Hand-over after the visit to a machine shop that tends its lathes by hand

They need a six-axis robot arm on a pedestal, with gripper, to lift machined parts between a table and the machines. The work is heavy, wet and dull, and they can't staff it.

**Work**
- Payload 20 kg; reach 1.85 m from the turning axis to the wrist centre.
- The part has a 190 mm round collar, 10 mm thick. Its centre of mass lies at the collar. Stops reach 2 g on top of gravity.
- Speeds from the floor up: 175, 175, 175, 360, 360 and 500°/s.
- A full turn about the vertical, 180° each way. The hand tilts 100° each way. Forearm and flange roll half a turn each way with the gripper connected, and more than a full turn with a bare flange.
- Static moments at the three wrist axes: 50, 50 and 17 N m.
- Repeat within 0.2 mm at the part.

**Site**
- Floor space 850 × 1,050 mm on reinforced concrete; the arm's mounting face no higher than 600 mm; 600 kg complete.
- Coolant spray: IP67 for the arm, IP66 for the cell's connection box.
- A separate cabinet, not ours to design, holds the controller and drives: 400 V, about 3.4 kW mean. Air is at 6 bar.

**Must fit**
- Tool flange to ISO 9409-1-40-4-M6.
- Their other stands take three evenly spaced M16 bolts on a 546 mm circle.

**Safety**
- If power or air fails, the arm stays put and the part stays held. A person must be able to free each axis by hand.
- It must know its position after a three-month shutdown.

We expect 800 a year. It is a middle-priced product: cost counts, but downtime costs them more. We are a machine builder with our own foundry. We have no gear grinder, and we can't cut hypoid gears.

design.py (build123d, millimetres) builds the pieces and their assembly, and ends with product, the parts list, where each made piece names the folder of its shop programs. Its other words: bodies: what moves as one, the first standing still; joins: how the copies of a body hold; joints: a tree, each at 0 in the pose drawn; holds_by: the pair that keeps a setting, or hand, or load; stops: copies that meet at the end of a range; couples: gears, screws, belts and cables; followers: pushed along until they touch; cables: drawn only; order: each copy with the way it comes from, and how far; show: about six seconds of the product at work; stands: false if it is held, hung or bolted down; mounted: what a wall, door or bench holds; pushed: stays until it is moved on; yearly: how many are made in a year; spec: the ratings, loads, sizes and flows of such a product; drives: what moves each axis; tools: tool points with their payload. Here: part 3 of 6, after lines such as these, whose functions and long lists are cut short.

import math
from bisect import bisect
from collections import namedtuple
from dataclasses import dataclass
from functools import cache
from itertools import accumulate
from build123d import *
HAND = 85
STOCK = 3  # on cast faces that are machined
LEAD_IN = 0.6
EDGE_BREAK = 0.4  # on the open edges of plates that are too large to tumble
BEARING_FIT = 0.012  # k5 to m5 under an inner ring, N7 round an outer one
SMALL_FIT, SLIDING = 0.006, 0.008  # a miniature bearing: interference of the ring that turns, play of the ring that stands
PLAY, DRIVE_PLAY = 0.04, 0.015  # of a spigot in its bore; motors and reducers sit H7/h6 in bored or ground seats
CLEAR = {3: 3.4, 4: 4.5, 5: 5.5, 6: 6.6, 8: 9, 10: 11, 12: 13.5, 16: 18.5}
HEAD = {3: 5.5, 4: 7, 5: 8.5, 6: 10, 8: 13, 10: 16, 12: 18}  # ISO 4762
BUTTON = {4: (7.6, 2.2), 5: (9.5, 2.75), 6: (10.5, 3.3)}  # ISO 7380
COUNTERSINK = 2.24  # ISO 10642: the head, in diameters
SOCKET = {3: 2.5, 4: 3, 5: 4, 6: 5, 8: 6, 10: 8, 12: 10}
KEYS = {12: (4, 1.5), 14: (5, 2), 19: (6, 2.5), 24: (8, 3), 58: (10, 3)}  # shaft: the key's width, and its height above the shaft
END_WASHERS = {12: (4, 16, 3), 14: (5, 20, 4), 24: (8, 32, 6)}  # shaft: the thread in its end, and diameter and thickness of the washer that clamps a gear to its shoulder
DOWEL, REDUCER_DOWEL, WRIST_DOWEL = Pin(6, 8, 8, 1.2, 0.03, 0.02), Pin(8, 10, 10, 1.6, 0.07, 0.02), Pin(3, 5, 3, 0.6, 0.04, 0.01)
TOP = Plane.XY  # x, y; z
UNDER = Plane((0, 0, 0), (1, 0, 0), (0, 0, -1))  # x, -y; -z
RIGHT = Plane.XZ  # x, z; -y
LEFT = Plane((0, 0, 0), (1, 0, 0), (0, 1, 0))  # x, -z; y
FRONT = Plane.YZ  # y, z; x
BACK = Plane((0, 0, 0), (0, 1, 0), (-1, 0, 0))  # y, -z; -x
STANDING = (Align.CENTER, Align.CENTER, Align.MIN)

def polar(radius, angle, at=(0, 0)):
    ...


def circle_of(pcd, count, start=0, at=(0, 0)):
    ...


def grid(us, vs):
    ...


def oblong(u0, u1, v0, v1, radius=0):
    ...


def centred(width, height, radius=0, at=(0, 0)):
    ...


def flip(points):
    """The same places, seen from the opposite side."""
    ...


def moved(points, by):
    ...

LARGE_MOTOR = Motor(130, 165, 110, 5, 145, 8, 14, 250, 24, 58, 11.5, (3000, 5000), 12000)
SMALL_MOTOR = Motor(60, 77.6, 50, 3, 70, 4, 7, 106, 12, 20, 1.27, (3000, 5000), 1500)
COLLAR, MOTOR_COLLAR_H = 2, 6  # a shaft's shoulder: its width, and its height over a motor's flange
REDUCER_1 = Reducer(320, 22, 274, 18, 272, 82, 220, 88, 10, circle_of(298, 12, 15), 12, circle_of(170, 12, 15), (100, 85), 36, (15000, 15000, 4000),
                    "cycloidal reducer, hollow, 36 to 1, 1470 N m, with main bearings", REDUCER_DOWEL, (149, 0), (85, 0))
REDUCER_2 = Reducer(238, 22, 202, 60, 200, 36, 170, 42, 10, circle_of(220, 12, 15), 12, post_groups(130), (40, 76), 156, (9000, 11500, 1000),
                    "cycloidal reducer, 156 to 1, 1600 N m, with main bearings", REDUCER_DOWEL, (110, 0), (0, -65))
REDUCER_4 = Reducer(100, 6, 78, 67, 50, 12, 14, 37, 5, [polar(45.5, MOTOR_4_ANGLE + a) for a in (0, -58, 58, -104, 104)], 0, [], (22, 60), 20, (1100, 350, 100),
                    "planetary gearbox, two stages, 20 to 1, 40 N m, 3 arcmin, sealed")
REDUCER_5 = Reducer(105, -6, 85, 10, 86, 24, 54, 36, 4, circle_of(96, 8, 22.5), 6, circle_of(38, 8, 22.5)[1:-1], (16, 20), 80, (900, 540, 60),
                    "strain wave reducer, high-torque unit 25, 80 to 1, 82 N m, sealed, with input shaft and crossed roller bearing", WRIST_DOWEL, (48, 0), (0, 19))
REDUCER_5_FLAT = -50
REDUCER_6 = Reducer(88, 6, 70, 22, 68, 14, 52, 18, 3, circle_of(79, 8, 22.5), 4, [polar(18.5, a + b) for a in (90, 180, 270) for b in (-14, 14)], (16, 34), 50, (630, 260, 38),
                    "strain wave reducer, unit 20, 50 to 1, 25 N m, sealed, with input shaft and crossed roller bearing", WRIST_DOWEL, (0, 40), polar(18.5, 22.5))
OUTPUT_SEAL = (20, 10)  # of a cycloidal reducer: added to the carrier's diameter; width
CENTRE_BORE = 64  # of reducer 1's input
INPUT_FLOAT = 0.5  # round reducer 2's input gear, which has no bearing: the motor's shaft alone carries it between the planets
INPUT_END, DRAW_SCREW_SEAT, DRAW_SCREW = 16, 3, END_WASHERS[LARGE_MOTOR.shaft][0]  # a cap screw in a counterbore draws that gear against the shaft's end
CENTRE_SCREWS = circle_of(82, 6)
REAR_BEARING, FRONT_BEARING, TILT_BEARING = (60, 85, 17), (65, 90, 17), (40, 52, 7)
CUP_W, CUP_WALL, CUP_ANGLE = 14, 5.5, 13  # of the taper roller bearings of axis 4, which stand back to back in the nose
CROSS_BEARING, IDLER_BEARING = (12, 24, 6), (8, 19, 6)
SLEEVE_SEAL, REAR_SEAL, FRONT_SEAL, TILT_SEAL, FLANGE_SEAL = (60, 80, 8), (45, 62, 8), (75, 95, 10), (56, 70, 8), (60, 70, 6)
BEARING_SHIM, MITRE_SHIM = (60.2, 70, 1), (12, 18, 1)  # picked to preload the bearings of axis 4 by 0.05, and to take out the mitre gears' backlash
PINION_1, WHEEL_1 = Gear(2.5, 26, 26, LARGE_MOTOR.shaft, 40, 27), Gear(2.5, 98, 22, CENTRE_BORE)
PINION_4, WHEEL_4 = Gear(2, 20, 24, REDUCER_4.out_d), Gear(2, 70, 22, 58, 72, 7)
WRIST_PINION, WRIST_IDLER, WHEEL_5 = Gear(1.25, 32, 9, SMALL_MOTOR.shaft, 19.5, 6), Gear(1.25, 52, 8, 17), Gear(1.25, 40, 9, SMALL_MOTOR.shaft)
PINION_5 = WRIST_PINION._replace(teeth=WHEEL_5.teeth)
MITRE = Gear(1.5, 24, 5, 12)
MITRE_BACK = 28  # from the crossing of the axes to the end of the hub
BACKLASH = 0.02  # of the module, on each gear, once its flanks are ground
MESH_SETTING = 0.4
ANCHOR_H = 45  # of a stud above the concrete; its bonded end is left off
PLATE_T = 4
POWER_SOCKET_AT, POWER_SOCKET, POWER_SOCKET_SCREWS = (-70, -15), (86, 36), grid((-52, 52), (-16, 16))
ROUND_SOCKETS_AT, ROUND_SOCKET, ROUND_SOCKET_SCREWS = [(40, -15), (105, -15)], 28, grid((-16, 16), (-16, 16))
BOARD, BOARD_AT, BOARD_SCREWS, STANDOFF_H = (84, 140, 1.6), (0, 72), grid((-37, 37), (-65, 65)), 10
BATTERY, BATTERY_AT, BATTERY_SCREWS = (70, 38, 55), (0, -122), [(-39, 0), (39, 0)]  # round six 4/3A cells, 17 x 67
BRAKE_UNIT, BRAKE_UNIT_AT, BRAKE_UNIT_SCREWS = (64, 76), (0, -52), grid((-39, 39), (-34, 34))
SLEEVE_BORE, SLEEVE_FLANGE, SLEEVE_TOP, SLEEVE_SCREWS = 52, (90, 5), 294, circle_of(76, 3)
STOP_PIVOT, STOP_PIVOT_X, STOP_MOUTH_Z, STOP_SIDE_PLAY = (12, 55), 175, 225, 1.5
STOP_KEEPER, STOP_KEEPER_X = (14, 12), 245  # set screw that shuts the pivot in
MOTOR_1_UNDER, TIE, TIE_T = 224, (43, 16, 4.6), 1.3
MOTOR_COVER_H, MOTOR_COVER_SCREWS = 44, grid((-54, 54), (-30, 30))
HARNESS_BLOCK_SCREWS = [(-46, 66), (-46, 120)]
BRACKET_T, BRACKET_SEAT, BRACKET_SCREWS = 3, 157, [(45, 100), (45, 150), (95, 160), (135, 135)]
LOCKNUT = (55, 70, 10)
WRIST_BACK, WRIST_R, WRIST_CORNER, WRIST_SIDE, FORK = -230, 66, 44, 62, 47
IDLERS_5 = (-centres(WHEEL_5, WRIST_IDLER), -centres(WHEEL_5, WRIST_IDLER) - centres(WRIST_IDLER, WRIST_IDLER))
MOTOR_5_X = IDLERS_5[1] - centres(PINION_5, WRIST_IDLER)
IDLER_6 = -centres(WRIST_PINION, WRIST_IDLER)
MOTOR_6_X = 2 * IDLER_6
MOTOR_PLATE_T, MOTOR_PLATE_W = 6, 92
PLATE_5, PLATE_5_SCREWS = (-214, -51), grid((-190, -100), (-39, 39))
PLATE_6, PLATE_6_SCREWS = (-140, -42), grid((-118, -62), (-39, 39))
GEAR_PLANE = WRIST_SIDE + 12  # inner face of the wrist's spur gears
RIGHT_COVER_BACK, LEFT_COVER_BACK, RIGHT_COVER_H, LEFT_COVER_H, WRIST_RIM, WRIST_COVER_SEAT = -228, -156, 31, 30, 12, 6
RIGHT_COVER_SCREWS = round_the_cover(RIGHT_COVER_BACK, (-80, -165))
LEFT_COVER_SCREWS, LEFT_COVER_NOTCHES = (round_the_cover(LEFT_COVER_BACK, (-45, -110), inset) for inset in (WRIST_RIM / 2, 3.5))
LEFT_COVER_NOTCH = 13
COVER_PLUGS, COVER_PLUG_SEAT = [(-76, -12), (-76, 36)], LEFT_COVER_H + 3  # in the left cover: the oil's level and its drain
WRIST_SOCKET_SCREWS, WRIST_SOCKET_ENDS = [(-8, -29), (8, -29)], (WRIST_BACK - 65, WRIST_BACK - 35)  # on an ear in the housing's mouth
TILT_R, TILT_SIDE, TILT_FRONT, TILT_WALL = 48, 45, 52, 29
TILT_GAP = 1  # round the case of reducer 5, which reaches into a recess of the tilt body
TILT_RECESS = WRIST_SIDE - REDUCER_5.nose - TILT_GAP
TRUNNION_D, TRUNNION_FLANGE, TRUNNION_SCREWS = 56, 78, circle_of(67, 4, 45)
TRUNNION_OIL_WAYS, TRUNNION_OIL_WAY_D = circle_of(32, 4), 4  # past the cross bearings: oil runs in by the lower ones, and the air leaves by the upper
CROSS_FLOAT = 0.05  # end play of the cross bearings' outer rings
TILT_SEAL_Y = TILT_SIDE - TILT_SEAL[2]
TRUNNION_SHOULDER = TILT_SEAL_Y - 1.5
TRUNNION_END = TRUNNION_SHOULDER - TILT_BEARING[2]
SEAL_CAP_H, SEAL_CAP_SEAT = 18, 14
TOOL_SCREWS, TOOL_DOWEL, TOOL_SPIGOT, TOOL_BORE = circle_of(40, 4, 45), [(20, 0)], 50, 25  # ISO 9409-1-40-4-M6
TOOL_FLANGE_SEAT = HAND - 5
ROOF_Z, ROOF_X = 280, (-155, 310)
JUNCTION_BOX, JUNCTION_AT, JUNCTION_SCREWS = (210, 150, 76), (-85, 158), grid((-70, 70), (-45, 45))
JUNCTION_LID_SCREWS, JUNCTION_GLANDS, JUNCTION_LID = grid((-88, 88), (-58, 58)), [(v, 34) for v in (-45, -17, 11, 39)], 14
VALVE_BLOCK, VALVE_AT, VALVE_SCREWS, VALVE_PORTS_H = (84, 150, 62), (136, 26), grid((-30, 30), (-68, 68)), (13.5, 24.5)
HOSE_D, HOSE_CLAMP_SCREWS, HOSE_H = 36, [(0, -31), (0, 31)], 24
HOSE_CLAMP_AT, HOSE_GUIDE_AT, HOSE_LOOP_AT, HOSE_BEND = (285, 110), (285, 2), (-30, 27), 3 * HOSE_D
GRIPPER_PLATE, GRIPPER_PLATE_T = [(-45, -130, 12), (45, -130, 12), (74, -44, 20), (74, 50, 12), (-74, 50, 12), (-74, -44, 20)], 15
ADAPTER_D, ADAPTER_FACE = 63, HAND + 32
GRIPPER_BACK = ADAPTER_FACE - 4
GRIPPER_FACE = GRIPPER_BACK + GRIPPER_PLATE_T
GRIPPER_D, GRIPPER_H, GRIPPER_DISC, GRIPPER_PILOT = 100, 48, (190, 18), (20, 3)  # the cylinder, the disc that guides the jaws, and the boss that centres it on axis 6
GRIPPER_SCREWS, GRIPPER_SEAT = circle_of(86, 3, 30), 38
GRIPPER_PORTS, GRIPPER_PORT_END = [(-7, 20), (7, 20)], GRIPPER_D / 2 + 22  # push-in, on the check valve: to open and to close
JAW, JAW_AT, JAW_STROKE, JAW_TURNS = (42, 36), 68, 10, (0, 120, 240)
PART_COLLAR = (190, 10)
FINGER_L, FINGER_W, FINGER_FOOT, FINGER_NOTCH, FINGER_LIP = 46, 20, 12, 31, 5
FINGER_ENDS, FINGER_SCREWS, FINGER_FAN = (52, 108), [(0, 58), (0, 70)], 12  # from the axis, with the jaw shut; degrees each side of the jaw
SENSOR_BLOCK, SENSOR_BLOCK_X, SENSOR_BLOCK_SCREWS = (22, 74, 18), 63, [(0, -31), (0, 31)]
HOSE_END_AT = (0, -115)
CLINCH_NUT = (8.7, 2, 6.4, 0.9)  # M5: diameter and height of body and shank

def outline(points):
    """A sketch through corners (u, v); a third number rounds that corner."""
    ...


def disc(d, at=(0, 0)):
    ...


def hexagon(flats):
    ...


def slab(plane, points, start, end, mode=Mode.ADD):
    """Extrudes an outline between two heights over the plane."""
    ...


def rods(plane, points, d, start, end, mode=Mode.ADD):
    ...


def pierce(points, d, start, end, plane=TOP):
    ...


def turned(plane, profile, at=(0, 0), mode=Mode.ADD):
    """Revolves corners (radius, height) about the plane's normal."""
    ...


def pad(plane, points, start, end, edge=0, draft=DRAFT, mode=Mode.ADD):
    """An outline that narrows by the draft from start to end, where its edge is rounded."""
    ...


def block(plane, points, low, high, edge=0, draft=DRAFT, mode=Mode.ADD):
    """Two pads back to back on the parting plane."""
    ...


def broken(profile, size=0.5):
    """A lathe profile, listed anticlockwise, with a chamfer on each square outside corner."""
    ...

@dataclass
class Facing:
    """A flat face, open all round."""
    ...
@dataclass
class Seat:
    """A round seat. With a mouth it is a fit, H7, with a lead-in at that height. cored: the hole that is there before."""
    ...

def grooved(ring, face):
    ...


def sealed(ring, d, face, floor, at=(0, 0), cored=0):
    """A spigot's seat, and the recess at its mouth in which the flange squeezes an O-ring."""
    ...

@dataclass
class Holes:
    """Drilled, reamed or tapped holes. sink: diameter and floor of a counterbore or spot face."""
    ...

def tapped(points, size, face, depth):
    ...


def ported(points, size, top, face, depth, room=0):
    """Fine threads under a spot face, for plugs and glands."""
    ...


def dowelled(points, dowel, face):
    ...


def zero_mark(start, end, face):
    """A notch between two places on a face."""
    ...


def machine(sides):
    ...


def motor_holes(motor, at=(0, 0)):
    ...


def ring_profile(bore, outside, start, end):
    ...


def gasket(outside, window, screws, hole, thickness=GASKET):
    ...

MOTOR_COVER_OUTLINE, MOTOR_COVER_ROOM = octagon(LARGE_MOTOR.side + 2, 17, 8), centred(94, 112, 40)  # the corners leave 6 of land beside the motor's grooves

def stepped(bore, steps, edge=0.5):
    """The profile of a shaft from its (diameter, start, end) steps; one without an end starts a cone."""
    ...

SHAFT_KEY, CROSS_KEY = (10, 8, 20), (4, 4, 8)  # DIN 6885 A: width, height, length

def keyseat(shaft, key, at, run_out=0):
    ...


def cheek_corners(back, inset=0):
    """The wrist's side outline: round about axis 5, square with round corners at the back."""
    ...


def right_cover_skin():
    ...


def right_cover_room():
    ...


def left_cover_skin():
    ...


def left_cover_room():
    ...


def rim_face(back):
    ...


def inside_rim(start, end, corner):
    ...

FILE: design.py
RIGHT_COVER_CUTS = [(UNDER, [rim_face(RIGHT_COVER_BACK), inside_rim(RIGHT_COVER_BACK + WRIST_RIM, 0, WRIST_CORNER), inside_rim(-90, WRIST_R - WRIST_RIM, WRIST_R - 1)]),
                    (TOP, [Holes(RIGHT_COVER_SCREWS, CLEAR[4], RIGHT_COVER_H, -0.5, sink=(7.5, WRIST_COVER_SEAT))])]
LEFT_COVER_CUTS = [(UNDER, [rim_face(LEFT_COVER_BACK)]),
                   (TOP, [*[Seat(LEFT_COVER_NOTCH, LEFT_COVER_H, WRIST_COVER_SEAT, at) for at in LEFT_COVER_NOTCHES], Holes(LEFT_COVER_SCREWS, CLEAR[4], WRIST_COVER_SEAT, -0.5),
                          ported(COVER_PLUGS, 12, COVER_PLUG_SEAT + 2, COVER_PLUG_SEAT, 12)])]


def make_right_wrist_cover():
    with BuildPart() as cover:
        add(right_cover_skin())
        add(right_cover_room(), mode=Mode.SUBTRACT)
        machine(RIGHT_COVER_CUTS)
    return cover.part


def make_left_wrist_cover():
    with BuildPart() as cover:
        add(left_cover_skin())
        add(left_cover_room(), mode=Mode.SUBTRACT)
        machine(LEFT_COVER_CUTS)
    return cover.part


def make_right_wrist_gasket():
    return gasket(cheek_corners(RIGHT_COVER_BACK), cheek_corners(RIGHT_COVER_BACK, WRIST_RIM), RIGHT_COVER_SCREWS, CLEAR[4])


def make_left_wrist_gasket():
    return gasket(cheek_corners(LEFT_COVER_BACK), cheek_corners(LEFT_COVER_BACK, WRIST_RIM), LEFT_COVER_SCREWS, CLEAR[4])


def make_motor_gasket():
    return gasket(MOTOR_COVER_OUTLINE, MOTOR_COVER_ROOM, MOTOR_COVER_SCREWS, CLEAR[5])


def motor_plate_cuts(motor_x, idlers):
    return [(TOP, [Seat(SMALL_MOTOR.spigot, MOTOR_PLATE_T, -0.5, (motor_x, 0), SMALL_MOTOR.spigot - 2, MOTOR_PLATE_T), tapped(motor_holes(SMALL_MOTOR, (motor_x, 0)), 4, MOTOR_PLATE_T, MOTOR_PLATE_T + 1.5),
                   Holes([(x, 0) for x in idlers], IDLER_BEARING[0], MOTOR_PLATE_T, -1, "ream")])]


PLATE_5_CUTS, PLATE_6_CUTS = motor_plate_cuts(MOTOR_5_X, IDLERS_5), motor_plate_cuts(MOTOR_6_X, [IDLER_6])


def motor_plate_blank(ends, screws, motor_x):
    with BuildPart() as plate:
        slab(TOP, oblong(*ends, -MOTOR_PLATE_W / 2, MOTOR_PLATE_W / 2, 24), 0, MOTOR_PLATE_T)
        pierce(screws, CLEAR[4], 0, MOTOR_PLATE_T)
        pierce([(motor_x, 0)], SMALL_MOTOR.spigot - 2, 0, MOTOR_PLATE_T)
    return plate.part


def make_motor_5_plate():
    with BuildPart() as plate:
        add(motor_plate_blank(PLATE_5, PLATE_5_SCREWS, MOTOR_5_X))
        machine(PLATE_5_CUTS)
    return plate.part


def make_motor_6_plate():
    with BuildPart() as plate:
        add(motor_plate_blank(PLATE_6, PLATE_6_SCREWS, MOTOR_6_X))
        machine(PLATE_6_CUTS)
    return plate.part


IDLER_BEARING_Y = GEAR_PLANE + WRIST_IDLER.width - IDLER_BEARING[2]
IDLER_JOURNAL, IDLER_WASHER = IDLER_BEARING[0] - SLIDING, (5.3, 10, 1)
IDLER_PIN_PROFILE = stepped(0, [(IDLER_JOURNAL, WRIST_SIDE + 0.3, WRIST_SIDE + MOTOR_PLATE_T), (11, WRIST_SIDE + MOTOR_PLATE_T, IDLER_BEARING_Y), (IDLER_JOURNAL, IDLER_BEARING_Y, GEAR_PLANE + WRIST_IDLER.width - 0.3)], 0.3)


def make_idler_pin():
    with BuildPart() as pin:
        turned(TOP, IDLER_PIN_PROFILE)
        pierce([(0, 0)], CLEAR[5], WRIST_SIDE, GEAR_PLANE + WRIST_IDLER.width)
    return pin.part


@cache
def tilt_skin():
    with BuildPart() as skin:
        turned(RIGHT, [(0, -TILT_SIDE - 6), (TILT_R, -TILT_SIDE - 6), (TILT_R, TILT_SIDE + 6), (0, TILT_SIDE + 6)])
        turned(FRONT, [(0, 0), (REDUCER_6.flange_d / 2, 0), (REDUCER_6.flange_d / 2, TILT_FRONT + 6), (0, TILT_FRONT + 6)])
        block(TOP, oblong(-60, TILT_FRONT + 3.5, -TILT_SIDE - 3.5, TILT_SIDE + 3.5), -55, 55, mode=Mode.INTERSECT)
    return skin.part


@cache
def tilt_room():
    with BuildPart() as room:
        turned(LEFT, [(0, -TILT_SIDE + TILT_WALL + STOCK), (24, -TILT_SIDE + TILT_WALL + STOCK, 4), (24, 85), (0, 88)])
        turned(FRONT, [(0, 0), (18, 0), (18, 33), (31, 33, 3), (31, 90), (0, 93)])
    return room.part

TILT_CUTS = [
    (LEFT, [Facing((104, 100), TILT_SIDE + 4, TILT_SIDE), Seat(51, TILT_SIDE + 0.5, -TILT_SIDE + TILT_WALL), Seat(TILT_SEAL[1], TILT_SIDE, TILT_SEAL_Y, cored=51, mouth=TILT_SIDE),
            Seat(TRUNNION_D + 2, TILT_SEAL_Y + 0.5, TILT_SEAL_Y - 1, cored=51), zero_mark((0, -39), (0, -51), TILT_SIDE),
            Seat(TILT_BEARING[1], TILT_SEAL_Y - 1, TRUNNION_END - 1.5, cored=51, mouth=TILT_SEAL_Y - 1, lead_in=LEAD_IN / 2)]),  # the outer ring floats: reducer 5 alone locates the tilt body
    (RIGHT, [Facing((104, 100), TILT_SIDE + 7, TILT_SIDE), Seat(REDUCER_5.nose_d + 2 * TILT_GAP, TILT_SIDE + 0.5, TILT_RECESS),
             Seat(REDUCER_5.out_d, TILT_RECESS, WRIST_SIDE - REDUCER_5.out, mouth=TILT_RECESS), grooved("Carrier 5", WRIST_SIDE - REDUCER_5.out),
             Holes(REDUCER_5.out_holes, CLEAR[6], WRIST_SIDE - REDUCER_5.out, TILT_SIDE - TILT_WALL - 1), dowelled([flip(REDUCER_5.out_pin)], WRIST_DOWEL, WRIST_SIDE - REDUCER_5.out)]),
    (FRONT, [Facing((92, 92), TILT_FRONT + 4, TILT_FRONT), *sealed("Case 6", REDUCER_6.body_d, TILT_FRONT, TILT_FRONT - REDUCER_6.back - 0.5), Seat(42, TILT_FRONT - REDUCER_6.back, 12), tapped(REDUCER_6.holes, 3, TILT_FRONT, 7),
             dowelled([REDUCER_6.pin], WRIST_DOWEL, TILT_FRONT)]),
]


def make_tilt_body():
    with BuildPart() as tilt:
        add(tilt_skin())
        add(tilt_room(), mode=Mode.SUBTRACT)
        machine(TILT_CUTS)
    return tilt.part


TRUNNION_FACE, CROSS_SEAT = WRIST_SIDE + 6, CROSS_BEARING[1] + SLIDING
CROSS_BEARINGS_Y = (TRUNNION_END + 2.5, TRUNNION_FACE - CROSS_BEARING[2])
CROSS_SHOULDER_Y, TILT_JOURNAL, TILT_TRACK = CROSS_BEARINGS_Y[0] + CROSS_BEARING[2], TILT_BEARING[0] + BEARING_FIT, TRUNNION_D - PLAY
TRUNNION_PROFILE = broken([
    (13, TRUNNION_END), (TILT_JOURNAL / 2, TRUNNION_END), (TILT_JOURNAL / 2, TRUNNION_SHOULDER), (21.9, TRUNNION_SHOULDER), (21.9, TRUNNION_SHOULDER + 1), (TILT_TRACK / 2, TRUNNION_SHOULDER + 1), (TILT_TRACK / 2, WRIST_SIDE),
    (TRUNNION_FLANGE / 2, WRIST_SIDE), (TRUNNION_FLANGE / 2, TRUNNION_FACE), (CROSS_SEAT / 2, TRUNNION_FACE), (CROSS_SEAT / 2, CROSS_BEARINGS_Y[1] - CROSS_FLOAT), (10.5, CROSS_BEARINGS_Y[1] - CROSS_FLOAT),
    (10.5, CROSS_SHOULDER_Y), (CROSS_SEAT / 2, CROSS_SHOULDER_Y), (CROSS_SEAT / 2, CROSS_BEARINGS_Y[0] - 0.5), (13, CROSS_BEARINGS_Y[0] - 0.5)])
TRUNNION_CUTS = [(TOP, [Holes(TRUNNION_SCREWS, CLEAR[4], TRUNNION_FACE, WRIST_SIDE - 0.5), Holes(TRUNNION_OIL_WAYS, TRUNNION_OIL_WAY_D, TRUNNION_FACE, TRUNNION_END - 0.5)])]


def make_trunnion():
    with BuildPart() as trunnion:
        turned(TOP, TRUNNION_PROFILE)
        machine(TRUNNION_CUTS)
    return trunnion.part


CROSS_D = CROSS_BEARING[0]
CROSS_JOURNAL = CROSS_D + SMALL_FIT
MITRE_FRONT, CROSS_SHOULDER = 17.5, MITRE_BACK + MITRE_SHIM[2]
CROSS_ENDS = (MITRE_FRONT + 0.5, GEAR_PLANE + WRIST_PINION.width - 0.5)
CROSS_SHAFT_PROFILE = stepped(0, [(CROSS_D, CROSS_ENDS[0], CROSS_SHOULDER), (15, CROSS_SHOULDER, CROSS_BEARINGS_Y[0]), (CROSS_JOURNAL, CROSS_BEARINGS_Y[0], CROSS_ENDS[1])])
CROSS_KEYS_AT = (CROSS_ENDS[0] + CROSS_KEY[2] / 2, CROSS_ENDS[1] - CROSS_KEY[2] / 2)
CROSS_SHAFT_CUTS = [(FRONT, [keyseat(CROSS_D, CROSS_KEY, at, run_out) for at, run_out in zip(CROSS_KEYS_AT, (-3, 3))])]
CROSS_SHAFT_THREADS = [(UNDER, [tapped([(0, 0)], END_WASHERS[CROSS_D][0], -CROSS_ENDS[0], 8)]), (TOP, [tapped([(0, 0)], END_WASHERS[CROSS_D][0], CROSS_ENDS[1], 8)])]
CROSS_SPACER_PROFILE = ring_profile(CROSS_D + 0.1, 15.5, CROSS_SHOULDER_Y, CROSS_BEARINGS_Y[1])  # keeps the end screw's pull off the balls


def make_cross_shaft():
    with BuildPart() as shaft:
        turned(TOP, CROSS_SHAFT_PROFILE)
        machine(CROSS_SHAFT_CUTS + CROSS_SHAFT_THREADS)
    return shaft.part


def make_cross_spacer():
    with BuildPart() as spacer:
        turned(TOP, CROSS_SPACER_PROFILE)
    return spacer.part


SEAL_CAP_PROFILE = broken([((REDUCER_6.nose_d + PLAY) / 2, 0), (REDUCER_6.flange_d / 2, 0), (REDUCER_6.flange_d / 2, SEAL_CAP_H), (FLANGE_SEAL[1] / 2, SEAL_CAP_H),
                           (FLANGE_SEAL[1] / 2, SEAL_CAP_H - FLANGE_SEAL[2]), (32, SEAL_CAP_H - FLANGE_SEAL[2]), (32, 9), ((REDUCER_6.nose_d + PLAY) / 2, 9)], 0.4)
SEAL_CAP_CUTS = [(TOP, [Holes(REDUCER_6.holes, CLEAR[3], SEAL_CAP_H, -0.5, sink=(6, SEAL_CAP_SEAT)), zero_mark((37, 0), (49, 0), SEAL_CAP_H)])]


def make_seal_cap():
    with BuildPart() as cap:
        turned(TOP, SEAL_CAP_PROFILE)
        machine(SEAL_CAP_CUTS)
    return cap.part


OUTPUT_6 = TILT_FRONT + REDUCER_6.out
TOOL_FLANGE_PROFILE = broken([(8, OUTPUT_6), (REDUCER_6.out_d / 2, OUTPUT_6), (REDUCER_6.out_d / 2, OUTPUT_6 - 2), (FLANGE_SEAL[0] / 2, OUTPUT_6 - 2), (FLANGE_SEAL[0] / 2, HAND - 6),
                              ((TOOL_SPIGOT - PLAY) / 2, HAND - 6), ((TOOL_SPIGOT - PLAY) / 2, HAND), (TOOL_BORE / 2, HAND), (TOOL_BORE / 2, HAND - 6), (8, HAND - 6)])
TOOL_FLANGE_CUTS = [(TOP, [Holes(REDUCER_6.out_holes, CLEAR[4], HAND, OUTPUT_6 - 0.5, sink=(7.5, TOOL_FLANGE_SEAT)), tapped(TOOL_SCREWS, 6, HAND, 10.5), Holes(TOOL_DOWEL, 6, HAND, HAND - 8, "ream"),
                           Holes([REDUCER_6.out_pin], WRIST_DOWEL.d, HAND, OUTPUT_6 - 0.5, "ream"), zero_mark((26, 0), (38, 0), HAND - 6)])]


def make_tool_flange():
    with BuildPart() as flange:
        turned(TOP, TOOL_FLANGE_PROFILE)
        machine(TOOL_FLANGE_CUTS)
    return flange.part


# ================================================================ gears
def flank(gear):
    """Radius and half the tooth's angle along a 20 degree involute, from root to tip."""
    pitch, pressure = gear.module * gear.teeth / 2, math.radians(20)
    base, root, tip = pitch * math.cos(pressure), pitch - 1.25 * gear.module, pitch + gear.module
    at_base = (math.pi / 2 - BACKLASH) / gear.teeth + math.tan(pressure) - pressure
    radii = [root + (tip - root) * k / 6 for k in range(7)]
    rolls = [math.acos(min(base / r, 1)) for r in radii]
    return [(r, math.degrees(at_base - math.tan(a) + a)) for r, a in zip(radii, rolls)]


def cut_teeth(gear):
    """Leaves of the blank what lies inside the toothed outline; one tooth points along x."""
    side, step, edges = flank(gear), 360 / gear.teeth, []
    for k in range(gear.teeth):
        rising, falling = [polar(r, k * step - a) for r, a in side], [polar(r, k * step + a) for r, a in side[::-1]]
        edges += [Edge.make_spline([Vector(p) for p in rising]), Edge.make_line(rising[-1], falling[0]), Edge.make_spline([Vector(p) for p in falling]),
                  Edge.make_line(falling[-1], polar(side[0][0], (k + 1) * step - side[0][1]))]
    extrude(Face(Wire.make_circle(side[-1][0] + 5), [Wire(edges)]), gear.width, dir=(0, 0, 1), mode=Mode.SUBTRACT)


def tip_radius(gear):
    return gear.module * (gear.teeth / 2 + 1)


def keyway(bore):
    """Width of a hub's keyway, and its floor from the axis."""
    return KEYS[bore][0], bore / 2 + KEYS[bore][1] + 0.3


def gear_profile(gear, hub):
    """A blank: the rim, then the hub's corners from the upper face round to the lower."""
    rim = [(tip_radius(gear), 0), (tip_radius(gear), gear.width)]
    return rim + broken(rim + hub, 0.4)[4:]


def keyed_profile(gear):
    hub = [(gear.hub_d / 2, -gear.hub), (gear.hub_d / 2, -1), (gear.hub_d / 2 + 1, 0)] if gear.hub else []
    return gear_profile(gear, [(gear.bore / 2, gear.width), (gear.bore / 2, -gear.hub), *hub])


def spur_gear(gear, profile, keyed=False, cuts=()):
    with BuildPart() as wheel:
        turned(TOP, [(r + 1, z) for r, z in profile[:2]] + profile[2:])
        if keyed:
            width, floor = keyway(gear.bore)
            slab(TOP, oblong(0, floor, -width / 2, width / 2), -gear.hub, gear.width, Mode.SUBTRACT)
        machine(cuts)
        cut_teeth(gear)
    return wheel.part


WHEEL_1_WEB = 12
WHEEL_1_PROFILE = gear_profile(WHEEL_1, [(110, WHEEL_1.width), (104, WHEEL_1_WEB), (CENTRE_BORE / 2, WHEEL_1_WEB), (CENTRE_BORE / 2, 2), (REDUCER_1.shaft[0] / 2, 2), (REDUCER_1.shaft[0] / 2, 0)])
WHEEL_1_CUTS = [(TOP, [Holes(CENTRE_SCREWS, CLEAR[8], WHEEL_1_WEB, 1)])]
IDLER_SEAT = IDLER_BEARING[1] - SMALL_FIT
IDLER_PROFILE = gear_profile(WRIST_IDLER, [(IDLER_SEAT / 2, WRIST_IDLER.width), (IDLER_SEAT / 2, WRIST_IDLER.width - IDLER_BEARING[2]), (WRIST_IDLER.bore / 2, WRIST_IDLER.width - IDLER_BEARING[2]), (WRIST_IDLER.bore / 2, 0)])


def make_axis_1_pinion():
    return spur_gear(PINION_1, keyed_profile(PINION_1), keyed=True)


def make_axis_1_wheel():
    return spur_gear(WHEEL_1, WHEEL_1_PROFILE, cuts=WHEEL_1_CUTS)


def make_axis_4_pinion():
    return spur_gear(PINION_4, keyed_profile(PINION_4), keyed=True)


def make_axis_4_wheel():
    return spur_gear(WHEEL_4, keyed_profile(WHEEL_4), keyed=True)


def make_axis_5_wheel():
    return spur_gear(WHEEL_5, keyed_profile(WHEEL_5), keyed=True)


def make_axis_5_pinion():
    return spur_gear(PINION_5, keyed_profile(PINION_5), keyed=True)


def make_wrist_pinion():
    return spur_gear(WRIST_PINION, keyed_profile(WRIST_PINION), keyed=True)


def make_wrist_idler():
    return spur_gear(WRIST_IDLER, IDLER_PROFILE)


def end_washer_profile(shaft):
    return ring_profile(0, END_WASHERS[shaft][1], 0, END_WASHERS[shaft][2])


def make_end_washer(shaft):
    size, _, thickness = END_WASHERS[shaft]
    with BuildPart() as washer:
        turned(TOP, end_washer_profile(shaft))
        with Locations((0, 0, thickness)):
            CounterSinkHole(CLEAR[size] / 2, COUNTERSINK * size / 2, counter_sink_angle=90)
    return washer.part


# ================================================================ dress pack and gripper
BEND_R = 3
BRACKET_SIDE = [(-192, 78, 8), (78, 78, 8), (78, -58, 8), (192, -58, 8), (192, 150, 8), (ROOF_X[1], 195, 8), (ROOF_X[1], ROOF_Z - BEND_R), (ROOF_X[0], ROOF_Z - BEND_R), (ROOF_X[0], 262, 4), (-192, 236, 8)]
BRACKET_ROOF = [(ROOF_X[1], BRACKET_SEAT - BEND_R), (ROOF_X[1], -40, 12), (-110, -95, 12), (ROOF_X[0], -95, 12), (ROOF_X[0], BRACKET_SEAT - BEND_R)]
SIDE_NUTS = moved(JUNCTION_SCREWS, JUNCTION_AT) + moved(VALVE_SCREWS, VALVE_AT)
ROOF_NUTS = moved(HOSE_CLAMP_SCREWS, HOSE_CLAMP_AT) + moved(HOSE_CLAMP_SCREWS, HOSE_GUIDE_AT)


def make_dress_bracket():
    corner = (BRACKET_SEAT - BEND_R, ROOF_Z - BEND_R)
    with BuildPart() as bracket:
        with BuildSketch(FRONT.offset(ROOF_X[0])):
            with Locations(corner):
                Circle(BEND_R + BRACKET_T)
                Circle(BEND_R, mode=Mode.SUBTRACT)
                Rectangle(20, 20, align=Align.MIN, mode=Mode.INTERSECT)
        extrude(amount=ROOF_X[1] - ROOF_X[0])
        slab(RIGHT, BRACKET_SIDE, -BRACKET_SEAT - BRACKET_T, -BRACKET_SEAT)
        slab(TOP, BRACKET_ROOF, ROOF_Z, ROOF_Z + BRACKET_T)
        skins = [e for face in bracket.faces().sort_by(SortBy.AREA)[-6:] for e in face.edges()]  # side, bend and roof, inside and out
        chamfer([e for e in skins if skins.count(e) == 1], EDGE_BREAK)
        pierce(BRACKET_SCREWS, CLEAR[8], -BRACKET_SEAT - BRACKET_T, -BRACKET_SEAT, RIGHT)
        pierce(SIDE_NUTS, CLINCH_NUT[2], -BRACKET_SEAT - BRACKET_T, -BRACKET_SEAT, RIGHT)
        pierce(ROOF_NUTS, CLINCH_NUT[2], ROOF_Z, ROOF_Z + BRACKET_T)
    return bracket.part


ADAPTER_PROFILE = broken([(TOOL_BORE / 2, HAND), (TOOL_SPIGOT / 2, HAND), (TOOL_SPIGOT / 2, HAND - 4), (ADAPTER_D / 2, HAND - 4), (ADAPTER_D / 2, ADAPTER_FACE - 6),
                          ((TOOL_SPIGOT - PLAY) / 2, ADAPTER_FACE - 6), ((TOOL_SPIGOT - PLAY) / 2, ADAPTER_FACE), (TOOL_BORE / 2, ADAPTER_FACE)])
ADAPTER_CUTS = [(TOP, [Holes(TOOL_SCREWS, CLEAR[6], ADAPTER_FACE, HAND - 0.5), Holes(TOOL_DOWEL, 6, ADAPTER_FACE, HAND - 0.5, "ream")])]


def make_tool_adapter():
    with BuildPart() as adapter:
        turned(TOP, ADAPTER_PROFILE)
        machine(ADAPTER_CUTS)
    return adapter.part


GRIPPER_SCREW_SEAT = GRIPPER_FACE - 6.5
GRIPPER_PLATE_CUTS = [
    (UNDER, [Seat(TOOL_SPIGOT, -GRIPPER_BACK, -ADAPTER_FACE, mouth=-GRIPPER_BACK), Seat(GRIPPER_PILOT[0], -ADAPTER_FACE, -GRIPPER_FACE - 0.5, mouth=-ADAPTER_FACE),
             Holes(TOOL_DOWEL, 6, -ADAPTER_FACE, -GRIPPER_FACE - 0.5, "ream")]),
    (TOP, [Holes(TOOL_SCREWS, CLEAR[6], GRIPPER_FACE, ADAPTER_FACE - 0.5, sink=(11, GRIPPER_SCREW_SEAT)),
           tapped(GRIPPER_SCREWS, 6, GRIPPER_FACE, GRIPPER_PLATE_T + 2), tapped([(v, HOSE_END_AT[1]) for _, v in HOSE_CLAMP_SCREWS], 5, GRIPPER_FACE, GRIPPER_PLATE_T + 2),
           tapped([at for side in (-1, 1) for at in moved(SENSOR_BLOCK_SCREWS, (side * SENSOR_BLOCK_X, 0))], 4, GRIPPER_FACE, 9)]),
]


def gripper_plate_blank():
    with BuildPart() as plate:
        slab(TOP, GRIPPER_PLATE, GRIPPER_BACK, GRIPPER_FACE)
    return plate.part


def make_gripper_plate():
    with BuildPart() as plate:
        add(gripper_plate_blank())
        machine(GRIPPER_PLATE_CUTS)
    return plate.part


def finger_section():
    """A foot, and a prong with a square groove whose mouth is chamfered."""
    (heel, back), floor = FINGER_ENDS, PART_COLLAR[0] / 2 - 1
    lip, half = floor - FINGER_LIP, PART_COLLAR[1] / 2 + 0.5
    side = [(lip, half + 1), (lip + 1.5, half), (floor, half)]
    return [(heel, 0), (back, 0, 3), (back, FINGER_L - 8), (back - 6, FINGER_L), (lip + 2, FINGER_L), (lip, FINGER_L - 2),
            *moved(side + flip(side)[::-1], (0, FINGER_NOTCH)), (lip, FINGER_FOOT, 3), (heel, FINGER_FOOT)]


FINGER_SECTION = finger_section()
ON_JAW = [Pos(0, JAW_STROKE - JAW_AT) * Rot(0, 0, side * FINGER_FAN) for side in (-1, 1)]
JAW_SCREWS = [tuple((finger * Pos(*at)).position)[:2] for finger in ON_JAW for at in FINGER_SCREWS]


def make_finger():
    """The six lips carry 20 kg at 3 g with 100 N each, and need no friction."""
    with BuildPart() as finger:
        slab(FRONT, FINGER_SECTION, -FINGER_W / 2, FINGER_W / 2)
        pierce(FINGER_SCREWS, CLEAR[5], 0, FINGER_FOOT)
    return finger.part


# ================================================================ bought parts
def key_on(shaft, start, end):
    width, height = KEYS[shaft]
    slab(TOP, oblong(0, shaft / 2 + height, -width / 2, width / 2), start, end)


def end_hole(shaft):
    """Thread and depth of the hole in a bought shaft's end."""
    return END_WASHERS[shaft][0], 2.5 * END_WASHERS[shaft][0]


def tap_end(shaft, end, sign=1):
    size, depth = end_hole(shaft)
    pierce([(0, 0)], size, end, end - sign * depth)


def motor_outline(motor):
    """Square, with a groove down each corner for the flange's screws."""
    a, b = motor.side / 2, motor.pcd / 2 / math.sqrt(2) - HEAD[motor.screw] / 2 - 2
    quarter = [(a, b), (b, b), (b, a)]
    return [(*polar(math.hypot(u, v), math.degrees(math.atan2(v, u)) + turn), motor.side / 30) for turn in (0, 90, 180, 270) for u, v in quarter]


def motor_joints(motor):
    """Where the stator ends and where the brake ends, behind the flange."""
    return -round(0.62 * motor.length), -round(0.84 * motor.length)


def make_motor_stator(motor):
    end = motor_joints(motor)[0]
    with BuildPart() as stator:
        slab(TOP, centred(motor.side, motor.side), -motor.flange, 0)
        Cylinder(motor.corners / 2, 2 * motor.flange, mode=Mode.INTERSECT)
        slab(TOP, motor_outline(motor), end, -motor.flange)
        Cylinder(spigot_radius(motor.spigot), motor.spigot_h, align=STANDING)
        with PolarLocations(motor.side / 2, 4):  # flutes
            with Locations(*[(0, k * motor.side / 7, end / 2 - 4) for k in (-1, 1)]):
                Box(4, motor.side / 16, -0.75 * end, mode=Mode.SUBTRACT)
        pierce(motor_holes(motor), CLEAR[motor.screw], -motor.flange, 0)
        pierce([(0, 0)], motor.side / 2 + 1, end + 5, -motor.flange - 5)
        pierce([(0, 0)], motor.shaft + 0.1, end, 0)
        pierce([(0, 0)], motor.shaft + 2 * COLLAR + 0.1, -motor.flange - 5, motor.spigot_h)
    return stator.part


def make_motor_brake(motor):
    start, end = motor_joints(motor)
    with BuildPart() as brake:
        slab(TOP, motor_outline(motor), end, start)
        chamfer(brake.faces().sort_by(Axis.Z)[-1].edges(), 0.8)
        pierce([(0, 0)], 0.6 * motor.side + 1, start - 12.2, start - 5.8)
        pierce([(0, 0)], motor.shaft + 0.1, end, start)
    return brake.part


def make_motor_resolver(motor):
    start = motor_joints(motor)[1]
    with BuildPart() as resolver:
        if motor is LARGE_MOTOR:  # its sockets lie under the motor cover
            slab(TOP, motor_outline(motor), -motor.length, start)
            slab(TOP, oblong(-24, 24, -10, 14, 2), -motor.length - 30, -motor.length)
            pierce(MOTOR_COVER_SCREWS, 5, -motor.length, -motor.length + 14)
            with Locations(*[(0, side * motor.side / 2, 22 - motor.length) for side in (-1, 1)]):  # slots in the end shield
                Box(26, 4, 5, mode=Mode.SUBTRACT)
        else:
            rods(TOP, [(0, 0)], 0.8 * motor.side, -motor.length, start)
            slab(TOP, oblong(-14, 14, 0, motor.side / 2 - 2, 2), -motor.length, start)
        pierce([(0, 0)], 2 * motor.shaft + 1, -motor.length + 3, start - 3)
        pierce([(0, 0)], motor.shaft + 0.1, start - 3, start)
    return resolver.part


def make_motor_rotor(motor):
    stator_end, brake_end = motor_joints(motor)
    with BuildPart() as rotor:
        rods(TOP, [(0, 0)], motor.shaft, -motor.length + 4, motor.reach)
        rods(TOP, [(0, 0)], motor.side / 2, stator_end + 5.1, -motor.flange - 5.1)  # magnets
        rods(TOP, [(0, 0)], 0.6 * motor.side, stator_end - 12, stator_end - 6)  # brake disc
        rods(TOP, [(0, 0)], 2 * motor.shaft, -motor.length + 4, brake_end - 4)  # resolver
        rods(TOP, [(0, 0)], motor.shaft + 2 * COLLAR, -motor.flange - 6, MOTOR_COLLAR_H)
        key_on(motor.shaft, 0.4 * motor.reach, motor.reach - 0.5)
        if motor.shaft in END_WASHERS:
            tap_end(motor.shaft, motor.reach)
    return rotor.part


def reducer_inside(unit):
    """The carrier's waist: its radius, start and end."""
    return min(unit.body_d, unit.nose_d) / 2 - 6, 6 - min(unit.back, 40), unit.nose - (OUTPUT_SEAL[1] + 2 if "cycloidal" in unit.name else 3)


def spigot_radius(d):
    return (d - DRIVE_PLAY) / 2


def output_d(unit):
    """Where the output leaves the case."""
    return unit.out_d if unit.out_holes else unit.out_d + 2 * COLLAR


def input_room(unit):
    return unit.shaft[0] + 2 * (INPUT_FLOAT if unit is REDUCER_2 else 0.05)


def make_reducer_case(unit, motor=None):
    waist, start, end = reducer_inside(unit)
    low, high = sorted((0, unit.flange))
    bore, mouth = input_room(unit) / 2, output_d(unit) / 2 + 0.3
    with BuildPart() as case:
        turned(TOP, [(bore, -unit.back), (spigot_radius(unit.body_d), -unit.back, 1), (spigot_radius(unit.body_d), low), (unit.flange_d / 2, low), (unit.flange_d / 2, high), (spigot_radius(unit.nose_d), high),
                     (spigot_radius(unit.nose_d), unit.nose, 1), (mouth, unit.nose), (mouth, end + 0.05), (waist + 0.05, end + 0.05), (waist + 0.05, start - 0.05), (bore, start - 0.05)])
        pierce(unit.holes, unit.screw + 2 * MESH_SETTING if unit is REDUCER_4 else CLEAR[unit.screw], low, high)
        if unit.dowel:
            pierce([unit.pin], unit.dowel.d, low, high)
        if unit is REDUCER_5:
            split(bisect_by=FRONT.offset(REDUCER_5_FLAT))
        if "cycloidal" in unit.name:
            pierce([(0, 0)], unit.out_d + OUTPUT_SEAL[0], unit.nose - OUTPUT_SEAL[1], unit.nose)
        if motor:
            pierce([(0, 0)], motor.spigot, -unit.back, -unit.back + motor.spigot_h + 0.5)
            pierce(motor_holes(motor), motor.screw, -unit.back, -unit.back + 2.5 * motor.screw)
    return case.part


def make_reducer_output(unit):
    waist, start, end = reducer_inside(unit)
    r = spigot_radius(unit.out_d) if unit.out_holes else unit.out_d / 2
    with BuildPart() as carrier:
        turned(TOP, [(0, start), (waist, start), (waist, end), (r, end), (r, unit.out, 0.5), (0, unit.out)])
        pierce([(0, 0)], input_room(unit), start, end - 6)
        if unit.out_holes:
            pierce(unit.out_holes, unit.out_screw, unit.out - 2 * unit.out_screw, unit.out)
            pierce([unit.out_pin], unit.dowel.d, unit.out - unit.dowel.head - 0.5, unit.out)
        else:
            rods(TOP, [(0, 0)], output_d(unit), end, unit.nose + COLLAR)
            key_on(unit.out_d, unit.out - 21, unit.out - 1)
            tap_end(unit.out_d, unit.out)
        if unit is REDUCER_1:
            pierce([(0, 0)], CENTRE_BORE, start, unit.out)
    return carrier.part


def make_reducer_input(unit, motor=None, motor_face=0):
    d, back = unit.shaft
    with BuildPart() as shaft:
        rods(TOP, [(0, 0)], d, -back, INPUT_END if unit is REDUCER_2 else reducer_inside(unit)[2] - 6.2)
        if unit is REDUCER_2:
            pierce([(0, 0)], CLEAR[DRAW_SCREW], -back, DRAW_SCREW_SEAT)
            pierce([(0, 0)], HEAD[DRAW_SCREW] + 2, DRAW_SCREW_SEAT, INPUT_END)
        if motor:
            width, floor = keyway(motor.shaft)
            pierce([(0, 0)], motor.shaft, -back, motor.reach - motor_face)
            slab(TOP, oblong(0, floor, -width / 2, width / 2), -back, motor.reach - motor_face, Mode.SUBTRACT)
        elif unit is REDUCER_1:
            pierce([(0, 0)], CENTRE_BORE, -back, unit.out)
            pierce(CENTRE_SCREWS, 8, -back, -back + 18)
        else:
            stub = d - 2 * COLLAR
            turned(TOP, oblong(stub / 2, d / 2, -back, -unit.back - COLLAR), mode=Mode.SUBTRACT)
            key_on(stub, 0.5 - back, -unit.back - COLLAR)
            tap_end(stub, -back, -1)
    return shaft.part


def make_mitre_gear():
    """Straight teeth that taper toward the origin, where the axes cross."""
    cone = MITRE.module * MITRE.teeth / math.sqrt(2)
    side = flank(MITRE._replace(teeth=MITRE.teeth * math.sqrt(2)))[::2]
    heel, toe, root = cone / math.sqrt(2), 1 - MITRE.width / cone, 1.25 * MITRE.module / math.sqrt(2)
    half = [(side[0][0] - cone - 0.5, side[0][0] * math.radians(side[0][1]))] + [(r - cone, r * math.radians(a)) for r, a in side]
    ends = [Plane((heel * k, 0, heel * k), (1, 0, -1), (1, 0, 1)) * outline([(u * k, v * k) for u, v in half + flip(half)[::-1]]) for k in (toe + 0.004, 0.996)]
    with BuildPart() as tooth:
        loft(ends, ruled=True)
    with BuildPart() as gear:
        turned(TOP, [(MITRE.bore / 2, MITRE_FRONT), (2 * heel * toe - MITRE_FRONT, MITRE_FRONT), ((heel - root) * toe, (heel + root) * toe), (heel - root, heel + root), (13, 2 * heel - 13), (13, MITRE_BACK), (MITRE.bore / 2, MITRE_BACK)])
        with PolarLocations(0, MITRE.teeth):
            add(tooth.part)
        width, floor = keyway(MITRE.bore)
        slab(TOP, oblong(0, floor, -width / 2, width / 2), 0, MITRE_BACK, Mode.SUBTRACT)
    return gear.part


def make_ring(bore, outside, width):
    with BuildPart() as ring:
        Cylinder(outside / 2, width, align=STANDING)
        Hole(bore / 2)
    return ring.part


def ball_track(bore, outside, width, play=0, mode=Mode.ADD):
    with Locations((0, 0, width / 2)):
        Torus((bore + outside) / 4, 0.15 * (outside - bore) + play, mode=mode)


def make_inner_ring(bore, outside, width):
    with BuildPart() as ring:
        add(make_ring(bore, bore + 0.32 * (outside - bore), width))
        ball_track(bore, outside, width, 0.02, Mode.SUBTRACT)
    return ring.part


def make_outer_ring(bore, outside, width):
    """With its balls and cage as one ring"""
    inside, land = bore / 2 + 0.16 * (outside - bore) + 0.02, outside / 2 - 0.16 * (outside - bore)
    with BuildPart() as ring:
        turned(TOP, [(inside, 0.3), (land, 0.3), (land, 0), (outside / 2, 0), (outside / 2, width), (land, width), (land, width - 0.3), (inside, width - 0.3)])
        ball_track(bore, outside, width)
    return ring.part


def raceway(outside, z):
    """A cup's inner radius, so far from its thick end."""
    return outside / 2 - CUP_WALL + z * math.tan(math.radians(CUP_ANGLE))


def make_cup(outside):
    with BuildPart() as cup:
        turned(TOP, [(raceway(outside, 0), 0), (outside / 2, 0, 1), (outside / 2, CUP_W), (raceway(outside, CUP_W), CUP_W)])
    return cup.part


def make_cone(bore, outside, width):
    """With its rollers and cage as one ring"""
    r, rollers = bore / 2, [(raceway(outside, z) - 0.02, z) for z in (1.5, CUP_W)]
    with BuildPart() as cone:
        turned(TOP, [(r, 0), (r + 4, 0), (r + 4, 1.5), *rollers, (r + 8, CUP_W), (r + 8, width), (r, width, 1)])
    return cone.part


def make_lip_seal(bore, outside, width):
    a, b = bore / 2 - 0.15, outside / 2
    with BuildPart() as seal:
        turned(TOP, [(a, 1.5), (a + 1, 0), (a + 2, 0), (a + 2.5, width - 2), (b - 1.5, width - 2), (b - 1.5, 0), (b, 0), (b, width), (a + 1, width)])
    return seal.part


def make_o_ring(bore, cord):
    with BuildPart() as ring:
        Torus((bore + cord) / 2, cord / 2)
    return ring.part


@cache
def make_screw(standard, size, length):
    with BuildPart() as screw:
        turned(TOP, [(0, -length), (size / 2 - 0.4, -length), (size / 2, 0.4 - length), (size / 2, 0), (0, 0)])
        if standard == "ISO4017":
            slab(TOP, hexagon(1.5 * size), 0, 0.625 * size)
        elif standard == "ISO10642":
            turned(TOP, [(0, -COUNTERSINK * size / 2), (COUNTERSINK * size / 2, 0), (0, 0)])
            slab(TOP, hexagon(0.6 * size), -0.4 * size, 0, Mode.SUBTRACT)
        elif standard == "ISO7380":
            d, h = BUTTON[size]
            turned(TOP, [(0, 0), (d / 2, 0), (d / 2, 0.15 * h), (0.4 * d, 0.7 * h, h / 2), (0.22 * d, h), (0, h)])
            slab(TOP, hexagon(0.6 * size), 0.4 * h, h, Mode.SUBTRACT)
        else:
            turned(TOP, [(0, 0), (HEAD[size] / 2, 0), (HEAD[size] / 2, 0.9 * size), (HEAD[size] / 2 - 0.1 * size, size), (0, size)])
            slab(TOP, hexagon(SOCKET[size]), 0.45 * size, size, Mode.SUBTRACT)
    return screw.part


def make_floor_anchor():
    with BuildPart() as stud:
        rods(TOP, [(0, 0)], 16, -ANCHOR_H, 0)
        chamfer(stud.edges().sort_by(Axis.Z)[-1], 1)
    return stud.part


def make_nut():
    with BuildPart() as nut:
        slab(TOP, hexagon(24), 0, 14.8)
        Hole(8)
    return nut.part


def make_locknut():
    with BuildPart() as nut:
        add(make_ring(*LOCKNUT))
        with PolarLocations(LOCKNUT[1] / 2, 4):
            Box(5, 7, 2 * LOCKNUT[2], mode=Mode.SUBTRACT)
    return nut.part


def make_gland_nut():
    with BuildPart() as nut:
        slab(TOP, hexagon(20), 0, 3)
        Hole(8)
    return nut.part


def make_clinch_nut():
    body, height, shank, depth = CLINCH_NUT
    with BuildPart() as nut:
        turned(TOP, [(2.5, -depth), (shank / 2, -depth), (shank / 2, 0), (body / 2, 0), (body / 2, height), (2.5, height)])
    return nut.part


def make_dowel(d, length):
    with BuildPart() as dowel:
        Cylinder(d / 2, length, align=STANDING)
        chamfer(dowel.edges().filter_by(GeomType.CIRCLE), 0.5)
    return dowel.part


def make_round_pin(pin):
    return make_dowel(pin.d, pin.shank + pin.head)


def make_diamond_pin(pin):
    """The lands of its head face y, and four flats relieve it toward x."""
    r, land, top = (pin.d - pin.play) / 2, pin.land / 2, pin.shank + pin.head
    shank, shoulder = (pin.d + pin.over) / 2, math.sqrt(r ** 2 - land ** 2)
    with BuildPart() as diamond:
        turned(TOP, [(0, 0), (shank - LEAD_IN, 0), (shank, LEAD_IN), (shank, pin.shank), (r, pin.shank), (r, top - LEAD_IN), (r - LEAD_IN, top), (0, top)])
        for side in (-1, 1):
            flats = [(land, r), (land, shoulder), (0.7 * r, 0), (land, -shoulder), (land, -r), (pin.d, -r), (pin.d, r)]
            slab(TOP, [(side * x, y) for x, y in flats], pin.shank, top, Mode.SUBTRACT)
    return diamond.part


def make_stop_pivot():
    with BuildPart() as pivot:
        add(make_dowel(*STOP_PIVOT))
        pierce([(0, 0)], 6, STOP_PIVOT[1] - 12, STOP_PIVOT[1])  # thread to draw it by
    return pivot.part


def make_stop_keeper():
    d, length = STOP_KEEPER
    with BuildPart() as keeper:
        turned(TOP, [(0, -length), (d / 2 - 0.6, -length), (d / 2, 0.6 - length), (d / 2, 0), (0, 0)])
        slab(TOP, hexagon(d / 2), -d / 3, 0, Mode.SUBTRACT)
    return keeper.part


def make_sleeve_bush():
    r = SLEEVE_BORE / 2
    with BuildPart() as bush:
        turned(TOP, [(r - 1.5, -3, 2.9), (r + 4, -3), (r + 4, 0), (r, 0), (r, 10), (r - 1.5, 10)])
    return bush.part


def make_key(width, height, length):
    with BuildPart() as key:
        with BuildSketch():
            SlotOverall(length, width, rotation=90)
        extrude(amount=height)
    return key.part


def make_oil_plug():
    with BuildPart() as plug:
        turned(TOP, [(0, -10), (6, -10), (6, 0), (8.5, 0), (8.5, 4, 0.5), (0, 4)])
        slab(TOP, hexagon(6), -2, 4, Mode.SUBTRACT)
    return plug.part

def make_gland(thread, bore=10):
    with BuildPart() as gland:
        turned(TOP, [(0, -6), (thread / 2, -6), (thread / 2, 9), (thread / 2 + 1.3, 9), (thread / 2 + 1.3, 22, 3), (0, 22)])
        slab(TOP, hexagon(thread + 4), 0, 4)
        slab(TOP, hexagon(thread + 4), 9, 16)
        Hole(bore / 2)
    return gland.part


def make_air_fitting():
    with BuildPart() as union:
        turned(TOP, [(4, -20), (7, -20), (7, -16), (8, -16), (8, 0), (7.5, 0), (7.5, 14), (7, 14), (7, 18), (4, 18)])
        slab(TOP, outline(hexagon(20)) - disc(8), 0, 6)
    return union.part


TERMINAL_T, TERMINAL_L = 0.8, 12


def make_ring_terminal():
    with BuildPart() as terminal:
        rods(TOP, [(0, 0)], 8.5, 0, TERMINAL_T)
        slab(TOP, oblong(0, 8, -1.7, 1.7), 0, TERMINAL_T)
        pierce([(0, 0)], 4.3, 0, TERMINAL_T)
        turned(FRONT, oblong(1.2, 2, TERMINAL_L - 5, TERMINAL_L), (0, 2.2))
    return terminal.part


def make_cable_tie():
    length, height, width = TIE
    with BuildPart() as tie:
        slab(RIGHT, centred(length, height, 6), -width / 2, width / 2)
        rods(TOP, [(0, 0)], CLEAR[6], height / 2 - TIE_T, height / 2 + 12)
        slab(RIGHT, centred(length - 2 * TIE_T, height - 2 * TIE_T, 6 - TIE_T), -width, width, Mode.SUBTRACT)
    return tie.part


def make_standoff():
    with BuildPart() as standoff:
        slab(TOP, hexagon(5.5), 0, STANDOFF_H)
        rods(TOP, [(0, 0)], 3, -PLATE_T, 0)
        pierce([(0, 0)], 3, 3, STANDOFF_H)
    return standoff.part


def make_power_socket():
    with BuildPart() as socket:
        slab(TOP, centred(118, 46, 5), 0, 4)
        slab(TOP, centred(*POWER_SOCKET, 3), -18, 24)
        slab(TOP, centred(POWER_SOCKET[0] - 6, POWER_SOCKET[1] - 6, 2), 8, 24, Mode.SUBTRACT)
        rods(TOP, grid(range(-35, 36, 10), (-9, -3, 3, 9)), 2.5, 8, 20)
        pierce(POWER_SOCKET_SCREWS, CLEAR[4], 0, 4)
    return socket.part


def make_round_socket():
    with BuildPart() as socket:
        slab(TOP, centred(42, 42, 4), 0, 4)
        rods(TOP, [(0, 0)], ROUND_SOCKET, -18, 20)
        pierce([(0, 0)], ROUND_SOCKET - 4, 8, 20)
        rods(TOP, circle_of(16, 9) + circle_of(6, 3), 1.5, 8, 17)
        pierce(ROUND_SOCKET_SCREWS, CLEAR[4], 0, 4)
    return socket.part


def make_battery():
    with BuildPart() as pack:
        slab(TOP, centred(87, 20, 4), 0, 4)
        pad(TOP, centred(*BATTERY[:2], 3), 0, BATTERY[2], 2, draft=0)
        pierce(BATTERY_SCREWS, CLEAR[4], 0, 4)
    return pack.part


def make_brake_unit():
    with BuildPart() as unit:
        slab(TOP, centred(90, 84, 5), 0, 4)
        slab(TOP, centred(*BRAKE_UNIT, 3), -26, 0)
        buttons = grid((-15, 15), (-24, 0, 24))
        slab(TOP, centred(56, 74, 8), 4, 16)  # guard: each button lies 8 down a well that only a fingertip enters
        pierce(buttons, 19, 4, 16)
        rods(TOP, buttons, 15, 4, 8)
        pierce(BRAKE_UNIT_SCREWS, CLEAR[4], 0, 4)
    return unit.part


def make_harness_block():
    with BuildPart() as plugs:
        slab(TOP, oblong(-54, 56, -132, -54, 4), 0, 4)
        slab(TOP, oblong(-30, 56, -132, -54, 4), 4, 24)
        pierce(flip(HARNESS_BLOCK_SCREWS), CLEAR[5], 0, 4)
    return plugs.part


def make_wrist_socket():
    """With its plug in. It stands out of the wrist on a foot, so the hand reaches it before the wrist meets the forearm."""
    with BuildPart() as socket:
        slab(FRONT, oblong(-14, 14, -34, -20, 3), WRIST_BACK - 4, WRIST_BACK)
        slab(FRONT, oblong(-11, 11, -24, -20), WRIST_SOCKET_ENDS[0], WRIST_BACK - 4)
        slab(FRONT, oblong(-22, 22, -21, 12, 4), *WRIST_SOCKET_ENDS)
        pierce(WRIST_SOCKET_SCREWS, CLEAR[4], WRIST_BACK - 4, WRIST_BACK, FRONT)
    return socket.part


def make_junction_box():
    length, width, depth = JUNCTION_BOX
    with BuildPart() as box:
        slab(TOP, centred(length, width, 6), 0, depth - JUNCTION_LID)
        slab(TOP, centred(length - 6, width - 6, 4), 3, depth, Mode.SUBTRACT)
        rods(TOP, JUNCTION_LID_SCREWS, 12, 3, depth - JUNCTION_LID)
        pierce(JUNCTION_LID_SCREWS, 5, depth - JUNCTION_LID - 14, depth)
        slab(TOP, centred(30, 110), 3, 44)  # terminal row
        pierce(JUNCTION_SCREWS, CLEAR[5], 0, 3)
        pierce(JUNCTION_GLANDS, 16, length / 2 - 3, length / 2, FRONT)
    return box.part


def make_junction_lid():
    with BuildPart() as lid:
        pad(TOP, centred(*JUNCTION_BOX[:2], 6), 0, JUNCTION_LID, 3)
        slab(TOP, centred(JUNCTION_BOX[0] - 6, JUNCTION_BOX[1] - 6, 4), 0, JUNCTION_LID - 3, Mode.SUBTRACT)
        rods(TOP, JUNCTION_LID_SCREWS, 14, 0, JUNCTION_LID - 2)
        pierce(JUNCTION_LID_SCREWS, CLEAR[5], 0, JUNCTION_LID)
        pierce(JUNCTION_LID_SCREWS, 10, JUNCTION_LID - 5, JUNCTION_LID)
    return lid.part


def make_valve_block():
    length, width, depth = VALVE_BLOCK
    with BuildPart() as valves:
        slab(TOP, centred(length, width, 6), 0, 8)
        slab(TOP, centred(length, width - 28, 2), 8, 30)
        slab(TOP, centred(length - 4, 38, 3, (0, -41)), 30, depth + 6)  # plug housing
        for v in (-11, 8, 27, 46):
            slab(TOP, centred(length - 10, 17, 2, (0, v)), 30, depth)
            rods(FRONT, grid((v,), VALVE_PORTS_H), 10.5, length / 2, length / 2 + 12)  # push-in ports
            rods(BACK, [(v, -19)], 9, length / 2, length / 2 + 3)  # exhausts
            pierce([(18, v)], 4, depth - 2, depth)  # manual override
        slab(TOP, oblong(-8, -3, -18, 35), depth - 1.5, depth, Mode.SUBTRACT)  # slot for the tags
        pierce(grid((-30, 30), (46,)), 5, depth - 3, depth)  # wells of the end plates' screws
        pierce(grid((-30, 30), (-28,)), 5, depth + 3, depth + 6)
        pierce(VALVE_SCREWS, CLEAR[5], 0, 8)
    return valves.part


def make_hose_clamp(bore):
    with BuildPart() as clamp:
        slab(TOP, centred(26, 76, 4), 0, 6)
        slab(FRONT, [(-24, 0), (24, 0), (24, 2 * HOSE_H, 23), (-24, 2 * HOSE_H, 23)], -13, 13)
        pierce([(0, HOSE_H)], bore, -13, 13, FRONT)
        pierce(HOSE_CLAMP_SCREWS, CLEAR[5], 0, 6)
    return clamp.part


def make_gripper_body():
    with BuildPart() as gripper:
        under = GRIPPER_H - GRIPPER_DISC[1]
        turned(TOP, stepped(0, [(GRIPPER_PILOT[0] - PLAY, -GRIPPER_PILOT[1], 0), (GRIPPER_D, 0, under), (GRIPPER_DISC[0], under, GRIPPER_H)], 1))
        for turn in JAW_TURNS:  # a T-slot for each jaw
            top, at = TOP.rotated((0, 0, turn)), (0, JAW_AT - JAW_STROKE / 2)
            slab(top, centred(JAW[0] + 0.1, JAW[1] + JAW_STROKE, 0, at), GRIPPER_H - 12, GRIPPER_H, Mode.SUBTRACT)
            slab(top, centred(JAW[0] + 8.1, JAW[1] + JAW_STROKE, 0, at), GRIPPER_H - 12.05, GRIPPER_H - 5.95, Mode.SUBTRACT)
        slab(RIGHT, oblong(-14, 14, 4, 28, 2), GRIPPER_D / 2 - 3, GRIPPER_PORT_END - 10)  # double pilot check valve
        rods(RIGHT, GRIPPER_PORTS, 10, GRIPPER_PORT_END - 10, GRIPPER_PORT_END)
        pierce(GRIPPER_SCREWS, CLEAR[6], 0, GRIPPER_H)
        pierce(GRIPPER_SCREWS, 11, GRIPPER_SEAT, GRIPPER_H)
    return gripper.part


def make_gripper_jaw():
    with BuildPart() as jaw:
        slab(TOP, centred(*JAW), -14, 0)
        slab(TOP, centred(JAW[0] + 8, JAW[1]), -14, -8)
        pierce(JAW_SCREWS, 5, -10, 0)
    return jaw.part


def make_sensor_block():
    with BuildPart() as ports:
        slab(TOP, centred(*SENSOR_BLOCK[:2], 4), 0, SENSOR_BLOCK[2])
        rods(FRONT, [(v, 9) for v in (-24, -8, 8, 24)], 12, SENSOR_BLOCK[0] / 2, SENSOR_BLOCK[0] / 2 + 24)
        pierce(SENSOR_BLOCK_SCREWS, CLEAR[4], 0, SENSOR_BLOCK[2])
    return ports.part


# ================================================================ where everything lies
def on(frame, plane, height=0, at=(0, 0), turn=0):
    return frame * plane.location * Pos(*at, height) * Rot(0, 0, turn)


def each(frame, plane, height, points):
    return [on(frame, plane, height, at) for at in points]
